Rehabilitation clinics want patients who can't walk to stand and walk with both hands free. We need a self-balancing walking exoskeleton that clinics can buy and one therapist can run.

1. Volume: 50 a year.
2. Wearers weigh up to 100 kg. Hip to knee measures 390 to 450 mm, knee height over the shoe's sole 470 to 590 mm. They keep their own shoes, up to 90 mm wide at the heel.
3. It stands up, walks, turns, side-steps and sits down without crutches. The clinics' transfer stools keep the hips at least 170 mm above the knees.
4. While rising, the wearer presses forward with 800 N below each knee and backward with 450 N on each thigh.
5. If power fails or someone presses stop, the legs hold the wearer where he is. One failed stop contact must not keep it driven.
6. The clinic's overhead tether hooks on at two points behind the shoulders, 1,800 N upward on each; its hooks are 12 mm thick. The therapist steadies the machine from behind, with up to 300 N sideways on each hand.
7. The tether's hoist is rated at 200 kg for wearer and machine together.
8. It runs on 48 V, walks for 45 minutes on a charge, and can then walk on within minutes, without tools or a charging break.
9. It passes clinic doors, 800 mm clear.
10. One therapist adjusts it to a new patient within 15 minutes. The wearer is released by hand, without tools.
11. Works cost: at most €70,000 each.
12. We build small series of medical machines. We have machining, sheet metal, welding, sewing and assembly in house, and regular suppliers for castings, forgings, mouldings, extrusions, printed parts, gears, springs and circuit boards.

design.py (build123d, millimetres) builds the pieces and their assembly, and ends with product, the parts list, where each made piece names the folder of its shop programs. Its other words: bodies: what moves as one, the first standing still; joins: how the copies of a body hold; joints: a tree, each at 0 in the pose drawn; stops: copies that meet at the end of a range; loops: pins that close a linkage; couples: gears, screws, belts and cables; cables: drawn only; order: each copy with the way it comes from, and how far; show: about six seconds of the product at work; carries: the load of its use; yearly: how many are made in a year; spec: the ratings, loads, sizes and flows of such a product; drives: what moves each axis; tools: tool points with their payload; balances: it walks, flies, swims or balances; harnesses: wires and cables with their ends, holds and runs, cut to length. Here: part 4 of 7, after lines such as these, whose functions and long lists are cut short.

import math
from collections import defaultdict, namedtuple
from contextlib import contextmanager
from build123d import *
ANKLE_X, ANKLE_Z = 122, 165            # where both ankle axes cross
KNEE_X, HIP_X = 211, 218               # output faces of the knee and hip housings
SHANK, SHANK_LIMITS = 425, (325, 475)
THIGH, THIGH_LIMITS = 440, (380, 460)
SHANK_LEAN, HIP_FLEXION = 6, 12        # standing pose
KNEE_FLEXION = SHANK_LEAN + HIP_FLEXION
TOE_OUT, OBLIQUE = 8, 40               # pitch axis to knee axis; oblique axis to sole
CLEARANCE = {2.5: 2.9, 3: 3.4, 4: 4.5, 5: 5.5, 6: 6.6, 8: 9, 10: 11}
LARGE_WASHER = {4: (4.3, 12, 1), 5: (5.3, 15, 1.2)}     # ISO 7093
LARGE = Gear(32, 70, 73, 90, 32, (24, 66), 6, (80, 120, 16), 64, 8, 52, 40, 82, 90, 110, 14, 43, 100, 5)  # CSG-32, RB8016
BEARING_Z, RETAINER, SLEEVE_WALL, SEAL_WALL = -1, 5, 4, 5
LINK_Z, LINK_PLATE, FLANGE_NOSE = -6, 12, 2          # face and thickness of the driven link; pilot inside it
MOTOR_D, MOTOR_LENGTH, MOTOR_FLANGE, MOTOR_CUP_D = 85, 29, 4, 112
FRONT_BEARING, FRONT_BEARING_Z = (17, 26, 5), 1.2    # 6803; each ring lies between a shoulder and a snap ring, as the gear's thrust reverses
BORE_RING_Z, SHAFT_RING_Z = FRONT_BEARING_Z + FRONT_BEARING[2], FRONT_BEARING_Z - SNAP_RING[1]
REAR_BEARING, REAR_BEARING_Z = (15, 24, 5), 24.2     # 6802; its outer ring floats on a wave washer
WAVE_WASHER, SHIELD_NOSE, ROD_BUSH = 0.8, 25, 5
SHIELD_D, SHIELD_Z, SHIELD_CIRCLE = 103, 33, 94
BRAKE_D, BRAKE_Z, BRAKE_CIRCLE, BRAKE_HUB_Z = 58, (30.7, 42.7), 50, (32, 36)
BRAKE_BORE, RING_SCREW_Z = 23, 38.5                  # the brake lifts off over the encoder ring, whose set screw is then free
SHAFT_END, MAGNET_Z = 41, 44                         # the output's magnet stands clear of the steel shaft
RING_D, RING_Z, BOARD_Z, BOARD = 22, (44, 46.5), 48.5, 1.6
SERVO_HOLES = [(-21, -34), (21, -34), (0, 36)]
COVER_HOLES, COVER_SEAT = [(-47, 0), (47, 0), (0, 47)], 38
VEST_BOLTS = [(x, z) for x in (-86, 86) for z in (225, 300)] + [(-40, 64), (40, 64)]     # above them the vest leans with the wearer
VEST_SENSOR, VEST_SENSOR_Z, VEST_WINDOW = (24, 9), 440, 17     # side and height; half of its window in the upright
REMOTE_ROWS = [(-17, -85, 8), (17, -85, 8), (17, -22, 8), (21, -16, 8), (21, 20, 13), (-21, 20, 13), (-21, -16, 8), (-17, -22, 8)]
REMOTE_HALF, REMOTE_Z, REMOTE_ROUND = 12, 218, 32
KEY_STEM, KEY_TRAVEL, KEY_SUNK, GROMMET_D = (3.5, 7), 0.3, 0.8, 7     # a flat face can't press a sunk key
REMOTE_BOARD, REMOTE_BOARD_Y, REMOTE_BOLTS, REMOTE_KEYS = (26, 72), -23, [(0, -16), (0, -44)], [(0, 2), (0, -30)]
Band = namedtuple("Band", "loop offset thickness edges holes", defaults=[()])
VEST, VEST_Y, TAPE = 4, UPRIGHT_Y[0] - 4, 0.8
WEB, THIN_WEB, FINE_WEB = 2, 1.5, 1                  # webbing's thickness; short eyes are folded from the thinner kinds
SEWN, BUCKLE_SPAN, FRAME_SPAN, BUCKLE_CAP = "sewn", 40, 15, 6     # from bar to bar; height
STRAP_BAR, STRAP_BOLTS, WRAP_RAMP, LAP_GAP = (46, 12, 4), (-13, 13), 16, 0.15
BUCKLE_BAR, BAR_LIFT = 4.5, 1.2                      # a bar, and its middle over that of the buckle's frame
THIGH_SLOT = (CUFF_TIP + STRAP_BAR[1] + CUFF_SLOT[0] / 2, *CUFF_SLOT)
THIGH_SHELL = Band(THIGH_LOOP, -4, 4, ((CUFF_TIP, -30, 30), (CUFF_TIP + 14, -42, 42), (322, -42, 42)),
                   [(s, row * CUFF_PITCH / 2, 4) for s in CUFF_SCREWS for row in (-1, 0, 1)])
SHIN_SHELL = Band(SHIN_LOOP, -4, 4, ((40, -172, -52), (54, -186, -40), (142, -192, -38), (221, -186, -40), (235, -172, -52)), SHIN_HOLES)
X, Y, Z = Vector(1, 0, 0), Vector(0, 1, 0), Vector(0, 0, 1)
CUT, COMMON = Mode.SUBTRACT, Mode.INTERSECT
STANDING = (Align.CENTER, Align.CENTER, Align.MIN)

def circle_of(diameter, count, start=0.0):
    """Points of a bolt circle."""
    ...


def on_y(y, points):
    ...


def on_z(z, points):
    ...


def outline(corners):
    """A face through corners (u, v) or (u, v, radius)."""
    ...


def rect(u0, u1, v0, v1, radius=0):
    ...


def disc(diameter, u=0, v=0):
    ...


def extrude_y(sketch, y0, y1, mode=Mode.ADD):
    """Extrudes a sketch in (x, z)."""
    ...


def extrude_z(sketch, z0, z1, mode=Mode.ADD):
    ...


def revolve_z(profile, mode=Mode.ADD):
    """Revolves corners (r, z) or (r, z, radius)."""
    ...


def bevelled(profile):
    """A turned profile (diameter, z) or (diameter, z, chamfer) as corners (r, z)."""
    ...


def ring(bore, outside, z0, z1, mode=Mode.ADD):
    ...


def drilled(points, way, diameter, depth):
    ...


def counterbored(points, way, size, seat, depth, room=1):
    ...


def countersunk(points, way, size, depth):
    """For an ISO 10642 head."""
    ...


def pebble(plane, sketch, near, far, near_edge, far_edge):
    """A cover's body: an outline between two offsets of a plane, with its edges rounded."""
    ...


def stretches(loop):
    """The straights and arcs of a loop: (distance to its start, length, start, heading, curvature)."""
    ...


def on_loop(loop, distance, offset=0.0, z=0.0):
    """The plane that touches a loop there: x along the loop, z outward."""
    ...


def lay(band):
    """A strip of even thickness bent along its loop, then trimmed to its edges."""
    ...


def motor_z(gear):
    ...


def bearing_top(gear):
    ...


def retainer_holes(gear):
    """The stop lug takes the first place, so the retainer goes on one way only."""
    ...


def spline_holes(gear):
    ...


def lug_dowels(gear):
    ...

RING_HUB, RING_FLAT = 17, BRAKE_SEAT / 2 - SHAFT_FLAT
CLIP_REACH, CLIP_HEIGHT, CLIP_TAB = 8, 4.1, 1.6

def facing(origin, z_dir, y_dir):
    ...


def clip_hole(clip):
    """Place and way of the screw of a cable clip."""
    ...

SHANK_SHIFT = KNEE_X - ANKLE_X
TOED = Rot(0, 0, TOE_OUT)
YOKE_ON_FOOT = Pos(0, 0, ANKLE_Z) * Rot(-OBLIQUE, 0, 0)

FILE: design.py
# ======================================================================== hand controller and harness

REMOTE_BOARD_HOLES = [(x, y - REMOTE_BOARD_Y) for x, y in REMOTE_BOLTS]
REMOTE_BOTTOM = REMOTE_ROWS[0][1]


def remote_half(plane):
    inner = [(x - math.copysign(2, x), y + (2 if y < -80 else -2 if y > 0 else 0), r - 2) for x, y, r in REMOTE_ROWS]
    add(pebble(plane, outline(REMOTE_ROWS), 0, REMOTE_HALF, 0, 5))
    add(pebble(plane, outline(inner), 0, REMOTE_HALF - 2, 0, 3), mode=CUT)
    drilled([(0, REMOTE_BOTTOM, 0)], Y, GROMMET_D, 4)


def make_remote_front():
    with BuildPart() as p:
        remote_half(Plane.XY)
        with Locations(*on_z(0, REMOTE_BOLTS)):
            Cylinder(3.4, REMOTE_HALF - 1, align=STANDING)
        drilled(on_z(0, REMOTE_BOLTS), Z, 2.3, 9.5)
        drilled(on_z(REMOTE_HALF, REMOTE_KEYS), -Z, 17.2, 3)
    return p.part


def make_remote_back():
    with BuildPart() as p:
        remote_half(Plane((0, 0, 0), -X, -Z))
        with Locations(*on_z(1 - REMOTE_HALF, REMOTE_BOLTS)):
            Cylinder(4.8, REMOTE_HALF - 1 - BOARD, align=STANDING)
        counterbored(on_z(-REMOTE_HALF, REMOTE_BOLTS), Z, 3, 7, REMOTE_HALF)
        drilled([(10, REMOTE_BOTTOM, -4)], Y, 3, 4)                                         # lanyard
    return p.part


def make_grommet():
    """Grips the controller's cable; origin on the outside of the wall."""
    with BuildPart() as p:
        revolve_z(bevelled([(4, -4), (10, -4), (10, -2), (GROMMET_D, -2), (GROMMET_D, 0), (10, 0), (6.5, 8), (4, 8)]))
    return p.part


def make_remote_key():
    with BuildPart() as p:
        revolve_z([(0, 4.3), (3, 4.3), (3, 8), (9.5, 8), (9.5, REMOTE_HALF - 2.6), (8, REMOTE_HALF - 2.6), (8, REMOTE_HALF - KEY_SUNK, 0.6), (0, REMOTE_HALF - KEY_SUNK)])
        drilled([(0, 0, 0)], Z, KEY_STEM[0] + 0.2, KEY_STEM[1])
    return p.part


def make_key_switch():
    with BuildPart() as p:
        Box(6, 6, 3.4, align=STANDING)
        drilled([(0, 0, 2 - KEY_TRAVEL)], Z, KEY_STEM[0] + 0.1, 2)
    return p.part


def make_key_stem():
    with BuildPart() as p:
        ring(0, KEY_STEM[0], 2, KEY_STEM[1])
    return p.part


def make_vest_back():
    side = [(88, 48, 14), (100, 200, 60), (126, 230, 20), (126, 330, 60), (104, 462, 20)]
    with BuildPart() as p:
        extrude_z(outline(side + [(-x, z, r) for x, z, r in side[::-1]]), 0, VEST)
        drilled(on_z(0, VEST_BOLTS), Z, CLEARANCE[5], VEST)
    return p.part


def make_vest_sensor():
    """Reads the wearer's lean, by which he starts to rise, walk or turn."""
    half, height = VEST_SENSOR[0] / 2, VEST_SENSOR[1]
    return pebble(Plane.XY, rect(-half, half, -half, half, 4), 0, height, 0, 1.5)


def make_patch(width, length, thickness, radius=2):
    """A flat piece of webbing or padding."""
    with BuildPart() as p:
        with BuildSketch():
            RectangleRounded(length, width, radius)
        extrude(amount=thickness)
    return p.part


def make_strap_bar():
    """Lies in the fold of a foot strap, and spreads the screws' clamp across it."""
    with BuildPart() as p:
        add(make_patch(*STRAP_BAR))
        drilled([(0, z, 0) for z in STRAP_BOLTS], Z, CLEARANCE[4], STRAP_BAR[2])
    return p.part


def make_band(band):
    with BuildPart() as p:
        lay(band)
        for distance, z, size in band.holes:
            seat = on_loop(band.loop, distance, band.offset, z)
            if band is SHIN_SHELL:
                countersunk([seat.origin], seat.z_dir, size, band.thickness)
            else:
                drilled([seat.origin], seat.z_dir, CLEARANCE[size], band.thickness)
        if band is THIGH_SHELL:
            distance, width, height = THIGH_SLOT
            extrude(on_loop(band.loop, distance) * rect(-width / 2, width / 2, -height / 2, height / 2, 2), 2 * band.thickness, both=True, mode=CUT)
    return p.part


def make_buckle(webbing):
    """A frame for webbing of this width; origin under one bar."""
    with BuildPart() as p:
        with BuildSketch(), Locations((8.5, 0)):
            RectangleRounded(20, webbing + 8, 4)
            RectangleRounded(14, webbing + 0.6, 0.5, mode=CUT)
        extrude(amount=2)
    return p.part


def make_strap_loop(webbing):
    """A closed loop of wire between two eyes of webbing."""
    half = webbing / 2 + BUCKLE_BAR
    wire = Pos(0, 0, BAR_LIFT) * rect(0, FRAME_SPAN, -half, half, BUCKLE_BAR).outer_wire()
    with BuildPart() as p:
        with BuildSketch(Plane(wire @ 0, z_dir=wire % 0)):
            Circle(BUCKLE_BAR / 2)
        sweep(path=wire)
    return p.part


def make_release_buckle(webbing):
    """The half that stays on the machine; origin on its bar. A pull on its tab lifts the cap off the tongue's stud."""
    half = webbing / 2
    with BuildPart() as p:
        extrude_z(rect(-3.3, 12, -half - 4, half + 4, 3) - rect(-4, 4.4, -half - 0.3, half + 0.3), -WEB / 2, WEB / 2)
        extrude_y(disc(BUCKLE_BAR, 0, BAR_LIFT), -half - 3, half + 3)
        add(pebble(Plane.XY, rect(5, 28, -half - 3, half + 3, 5), WEB / 2, BUCKLE_CAP, 0, 2))
        drilled([(19, 0, WEB / 2)], Z, 8.1, 3.1)
    return p.part


def make_release_tongue(webbing):
    half = webbing / 2
    with BuildPart() as p:
        extrude_z(rect(12.2, BUCKLE_SPAN + 3.3, -half - 4, half + 4, 3) - rect(30, BUCKLE_SPAN + 4, -half - 0.3, half + 0.3), -WEB / 2, WEB / 2)
        extrude_y(disc(BUCKLE_BAR, BUCKLE_SPAN, BAR_LIFT), -half - 3, half + 3)
        extrude_z(disc(8, 19), WEB / 2, WEB / 2 + 3)
    return p.part


def buckle_loop(webbing):
    """The tape that is sewn shut round a buckle's bar."""
    loop = ((-14, TAPE + 0.1), (-3.5, TAPE + 0.1, 1.8), (-2.1, TAPE + 2.1, 1), (2.5, TAPE + 2.1, 1), (2.5, TAPE, 1), (-14, TAPE))
    return Band(loop, 0, TAPE, [(s, -webbing / 2, webbing / 2) for s in (0, sum(stretches(loop)[-1][:2]))])


def make_zip_pull():
    with BuildPart() as p:
        extrude_z(outline([(-2.5, 34, 1), (-4.5, -30, 3.5), (4.5, -30, 3.5), (2.5, 34, 1)]), 0, 2)
        drilled([(0, -25, 0)], Z, 4, 2)
    return p.part


def flipped(band):
    """The same band for the other side of the body."""
    return band._replace(edges=tuple((s, -high, -low) for s, low, high in band.edges))


BACK_PAD, PULL_TAB, STRAP_KEEPER, CHEST_KEEPER, PAD_TAB = (205, 150, 12, 30), (18, 28, 1.5), (46, 20, 2), (24, 16, 2), (20, 56, 2)
BELT_TAILS = (38, 225, 2), (38, 250, 2)


# ======================================================================== putting it together

PLACES, BODIES, JOINS, ORDER = defaultdict(list), defaultdict(list), [], [[]]
JOINTS, COUPLES, LOOPS, STOPS, DRIVES, HARNESSES = [], [], [], [], [], []
# Screws are class 10.9 or better, and those in metal are set with thread locker, which is no join here
SCREW_KINDS = {"Cap": "ISO4762 M", "Button": "ISO7380 M", "Sunk": "ISO10642 M", "Set": "ISO4026 M", "Tapping": "TAPPING "}
SCREWS = {}


def numbers(vector):
    return [round(v, 4) + 0.0 for v in vector]


def join(a, b, how):
    JOINS.append([a, b, how])


class Link:
    """A body and its frame. Places are given as on the left leg; side -1 mirrors them."""

    def __init__(self, body, frame, side=1):
        self.body, self.frame, self.side = body, frame, side

    def at(self, place=Location()):
        plane, flip = Plane(self.frame * place), lambda v: Vector(self.side * v.X, v.Y, v.Z)
        return facing(flip(plane.origin), flip(plane.z_dir), flip(plane.y_dir))

    def point(self, *at):
        return numbers(self.at(Pos(Vector(*at))).position)

    def way(self, *way):
        return numbers((self.at(Pos(Vector(*way))).position - self.at().position).normalized())

    def within(self, place=Location(), body=None):
        return Link(body or self.body, self.frame * place, self.side)

    def unmirrored(self, place=Location()):
        """For what is built alike on both legs."""
        return Link(self.body, self.at(place))

    def handed(self, piece):
        return f"{piece} {'left' if self.side > 0 else 'right'}"

    def copy(self, piece, place=Location(), body=None):
        PLACES[piece].append(self.at(place))
        BODIES[body or self.body].append(f"{piece}-{len(PLACES[piece])}")
        return BODIES[body or self.body][-1]

    def put(self, copies, way, travel=120):
        if isinstance(way, list):
            step = {"path": [numbers(Vector(self.way(move)) * move.length) for move in way]}
        else:
            step = {"in_place": way} if isinstance(way, str) else {"from": self.way(way), "travel": travel}
        ORDER[-1].append({"put": list(copies), **(step if ORDER[-1] else {})})

    def fit(self, piece, place=Location(), way=Z, travel=120, body=None, to=None, by=None):
        name = self.copy(piece, place, body)
        self.put([name], way, travel)
        if to:
            join(name, to, by)
        return name

    def sew(self, piece, place, to):
        return self.fit(piece, place, "tied", to=to, by="sew")     # cloth is sewn on the bench and then laid round

    def unit(self, parts, place, way, travel=120):
        """The parts of a bought unit, each (piece, body), in one step."""
        names = [self.copy(piece, place, body) for piece, body in parts]
        self.put(names, way, travel)
        return names

    def screws(self, kind, size, length, points, out, body=None, travel=None, path=None):
        piece = f"{kind} screw {'' if kind == 'Tapping' else 'M'}{size}x{length}"
        SCREWS[piece] = {"bought": f"{SCREW_KINDS[kind]}{size}x{length}"}
        names = [self.copy(piece, Plane(p, z_dir=out).location, body) for p in points]
        self.put(names, path or out, travel or length + 5)
        return names

    def anchor(self, size, length, points, out):
        """Cloth is screwed down under large washers."""
        self.put([self.copy(f"Large washer M{size}", Plane(p, z_dir=out).location) for p in points], out, 10)
        self.screws("Button", size, length, [p + out * LARGE_WASHER[size][2] for p in points], out)

    def dowels(self, size, length, points, out, into, body=None):
        names = [self.copy(f"Dowel {size}x{length}", Plane(p, z_dir=out).location, body) for p in points]
        self.put(names, out, length + 5)
        for name in names:
            join(name, into, "glue")        # m6 in H7, set with retaining compound
        return names

    def clip(self, place, piece="Cable clip", screw=6):
        """A cable clip with its screw; gives the hold that it makes."""
        (hole,), down = clip_hole(place)
        name = self.fit(piece, place * Rot(0, 0, 90 - 90 * self.side), -down, 12)
        self.screws("Button", 3, screw, [hole - down * CLIP_TAB], -down)
        return self.within(place).hold(name, (0, 0, CLIP_HEIGHT), Y)

    def hold(self, by, at, along):
        return {"by": by, "at": self.point(at), "along": self.way(along)}

    def joint(self, name, kind, moves, at, axis, limits=None, **more):
        """A hinge's axis is mirrored so that both legs take the same angles."""
        way = self.way(Vector(axis) * (self.side if kind == "hinge" else 1))
        JOINTS.append({"name": name, "type": kind, "on": self.body, "moves": moves, "at": self.point(at), "axis": way,
                       **({"range": list(limits)} if limits else {}), **more})
        return name

    @contextmanager
    def group(self, name, way, travel=120):
        """What is built aside, then put on as one."""
        ORDER.append([])
        yield
        steps = ORDER.pop()
        first = not any("put" in step for step in ORDER[-1])
        ORDER[-1] += [{"group": name, "steps": steps}, {"put": ["@" + name], **({} if first else {"from": self.way(way), "travel": travel})}]


Servo = namedtuple("Servo", "motor board")
Drive = namedtuple("Drive", "gear motor stator rotor brake wave flexspline board")


def build_drive(link, place, gear, name, output, retainer=None):
    """One rotary drive on a link; its flange turns the body named output."""
    case, size, rotor_body, top = link.unmirrored(place), gear.size, name + " rotor", bearing_top(gear)
    motor = case.within(Pos(0, 0, motor_z(gear)))
    keyed = motor.within(Rot(0, 0, 180), rotor_body)        # the shaft's flats face the gap between the board's posts
    housing = case.fit(f"Drive housing {size}")
    case.dowels(gear.dowel, 12, on_y(7 - gear.lug, lug_dowels(gear)), -Y, housing)
    outer, inner = case.unit([(f"Crossed roller outer {size}", None), (f"Crossed roller inner {size}", output)], Pos(0, 0, BEARING_Z), -Z)
    flange = case.fit(f"Output flange {size}", body=output, to=inner, by="press")
    case.fit(f"Seal sleeve {size}", way=-Z, body=output, to=flange, by="glue")
    case.dowels(gear.dowel, 12, [(0, gear.link_circle / 2, LINK_Z - FLANGE_NOSE + 8)], -Z, flange, output)
    retainer = case.fit(retainer or f"Retainer {size}", way=-Z)
    case.screws("Sunk", 4, 12, on_z(-RETAINER, retainer_holes(gear)), -Z)
    case.fit(f"Lip seal {size}", way=-Z, to=retainer, by="press")
    flexspline = case.fit(f"Flexspline {size}", body=output)
    case.screws("Cap", gear.bolt, 2 * gear.bolt + 4, on_z(top + 6, circle_of(gear.boss_circle, 8)), Z, output)
    case.fit(f"Circular spline {size}")
    with motor.group(name + " shaft", Z):
        carrier = motor.fit("Motor cup" if gear is LARGE else "Motor flange")
        outer, inner = motor.unit([("Front bearing outer", None), ("Front bearing inner", rotor_body)], Pos(0, 0, FRONT_BEARING_Z), Z)
        join(outer, carrier, "press")
        motor.fit("Bore snap ring", Pos(0, 0, BORE_RING_Z), to=carrier, by="snap")
        shaft = keyed.fit("Rotor shaft", to=inner, by="press")
        keyed.fit("Shaft snap ring", Pos(0, 0, SHAFT_RING_Z), -Z, to=shaft, by="snap")
        wave = keyed.fit(f"Wave generator {size}", way=-Z, to=shaft, by="glue")
        rotor = motor.fit("Rotor", body=rotor_body, to=shaft, by="glue")
        _, inner = motor.unit([("Rear bearing outer", None), ("Rear bearing inner", rotor_body)], Pos(0, 0, REAR_BEARING_Z), Z)
        join(inner, shaft, "press")
    if gear is LARGE:
        motor.screws("Cap", 5, 50, on_z(MOTOR_LENGTH - 5.5, spline_holes(gear)), Z)
    else:
        motor.screws("Sunk", 4, 25, on_z(MOTOR_FLANGE, spline_holes(gear)), Z)
    motor.fit("Wave washer", Pos(0, 0, REAR_BEARING_Z + REAR_BEARING[2]))       # drawn flat, at its fitted height
    with motor.group(name + " stator", Z):
        shield = motor.fit("End shield")
        stator = motor.fit("Stator", way=-Z, to=shield, by="glue")
    motor.screws("Sunk", 3, 10, on_z(SHIELD_Z, circle_of(SHIELD_CIRCLE, 4, 45)), Z)
    keyed.fit("Brake hub")
    keyed.fit("Encoder ring")
    keyed.screws("Set", 3, 3, [(0, RING_FLAT + 3, RING_SCREW_Z)], Y)
    brake = motor.fit("Brake")
    motor.screws("Cap", 3, 12, on_z(BRAKE_Z[1] - 5, circle_of(BRAKE_CIRCLE, 3, 30)), Z)
    motor.fit("Rod bush", Pos(0, 0, SHAFT_END - ROD_BUSH), body=rotor_body, to=shaft, by="glue")     # centres the rod, and keeps the grease in
    rod = case.fit(f"Encoder rod {size}", Pos(0, 0, top - 10), body=output, to=flange, by="glue")
    motor.fit("Encoder magnet", Pos(0, 0, MAGNET_Z), body=output, to=rod, by="glue")
    board = motor.fit("Servo board", Pos(0, 0, BOARD_Z + BOARD) * Rot(0, 180, 0))
    motor.screws("Button", 3, 8, on_z(BOARD_Z + BOARD, SERVO_HOLES), Z)
    case.joint(rotor_body, "hinge", rotor_body, (0, 0, 0), Z)
    return Drive(gear, motor, stator, rotor, brake, wave, flexspline, board)


def close_drive(drive, piece):
    cover = drive.motor.fit(piece, travel=45)
    drive.motor.screws("Cap", 3, 8, on_z(COVER_SEAT, COVER_HOLES), Z)
    return cover


def drive_joint(link, name, moves, at, axis, limits, drive):
    """A hinge with its gearing and ratings."""
    link.joint(name, "hinge", moves, at, axis, limits)
    ratio, rated, peak = (160, 157, 372) if drive.gear is LARGE else (120, 87, 217)
    sense = round(Vector(JOINTS[-1]["axis"]).dot(Vector(drive.motor.way(Z)))) * (1 if drive.motor.body == link.body else -1)
    COUPLES.append({"follows": name + " rotor", "drive": name, "ratio": -ratio * sense, "between": [drive.wave, drive.flexspline], "unit": True})
    DRIVES.append({"joint": name, "by": [drive.stator, drive.rotor], "rated": rated, "peak": peak, "speed": 3500 * 6 // ratio, "brake": True})


def from_pose(limits, pose):
    return [limit - pose for limit in limits]


# ---- frames of the left leg in the standing pose
ANKLE_FRAME = Pos(ANKLE_X, 0, ANKLE_Z) * Rot(SHANK_LEAN, 0, 0)
SHANK_FRAME = ANKLE_FRAME * Pos(SHANK_SHIFT, 0, SHANK)
KNEE_FRAME = SHANK_FRAME * Rot(-KNEE_FLEXION, 0, 0)
THIGH_FRAME = KNEE_FRAME * Pos(HIP_X - KNEE_X, 0, THIGH)
HIP_FRAME = Pos(THIGH_FRAME.position)
PELVIS_FRAME = HIP_FRAME * Pos(-HIP_X, 0, 0)
CALF_FRAME = ANKLE_FRAME * TOED
PITCH_AXIS = Plane(CALF_FRAME).x_dir
# the foot lies flat, turned so far that the oblique axis is square to the pitch axis
FOOT_TURN = math.atan2(PITCH_AXIS.Y, PITCH_AXIS.X) - math.asin(PITCH_AXIS.Z * math.tan(math.radians(OBLIQUE)) / math.hypot(PITCH_AXIS.X, PITCH_AXIS.Y))
FOOT_FRAME = Pos(ANKLE_X, 0, 0) * Rot(0, 0, math.degrees(FOOT_TURN))
FOOT_ROLL = round(math.degrees(math.asin(PITCH_AXIS.Z / math.cos(math.radians(OBLIQUE)))), 1)
OBLIQUE_AXIS = Plane(FOOT_FRAME * YOKE_ON_FOOT).y_dir

YOKE_FRAME = facing(CALF_FRAME.position, PITCH_AXIS.cross(OBLIQUE_AXIS), OBLIQUE_AXIS)


def front_view(y, x=0, z=0):
    """Places a flat piece upright, its top face forward."""
    return facing((x, y, z), -Y, Z)


def on_band(band, distance, z=0.0, lift=0.0):
    return on_loop(band.loop, distance, band.offset + band.thickness + lift, z).location


def between_bars(loop, first, second):
    """The place of a buckle whose bars lie at two distances along a loop."""
    a, b = (on_loop(loop, s, 1.5 * WEB + BAR_LIFT).origin for s in (first, second))
    return Plane((a + b) / 2, b - a, Z.cross(b - a) * (second - first)).location * Pos(-abs(second - first) / 2, 0, -BAR_LIFT)


def buckle_up(link, loop, first, second, size, pieces):
    """A release buckle, captive between the eye of its anchor and the turn of its strap, with its pull tab."""
    seat = link.within(between_bars(loop, first, second))
    buckle, tongue = seat.unit([(f"Release buckle {size}", None), (f"Release tongue {size}", None)], Rot(0, 0, 90 - 90 * link.side), Z, 6)
    ends = [link.fit(piece, Rot(0, 90 - 90 * link.side, 0), how) for piece, how in zip(pieces, ("tied", "threaded"))]
    seat.fit("Pull tab", Pos(4, 0, BUCKLE_CAP), Z, 6, to=buckle, by="glue")
    return ends


def end_frame(link, strap, place):
    """A frame in its loop, on the end of a tail."""
    with link.group(f"frame {len(PLACES['Buckle 40']) + 1}", Plane(place).z_dir, 6):
        link.fit("Buckle 40", place * Pos(0, 0, TAPE))
        loop = link.fit("Buckle loop 40", place * Rot(90, 0, 0), "threaded")
    join(loop, strap, "sew")
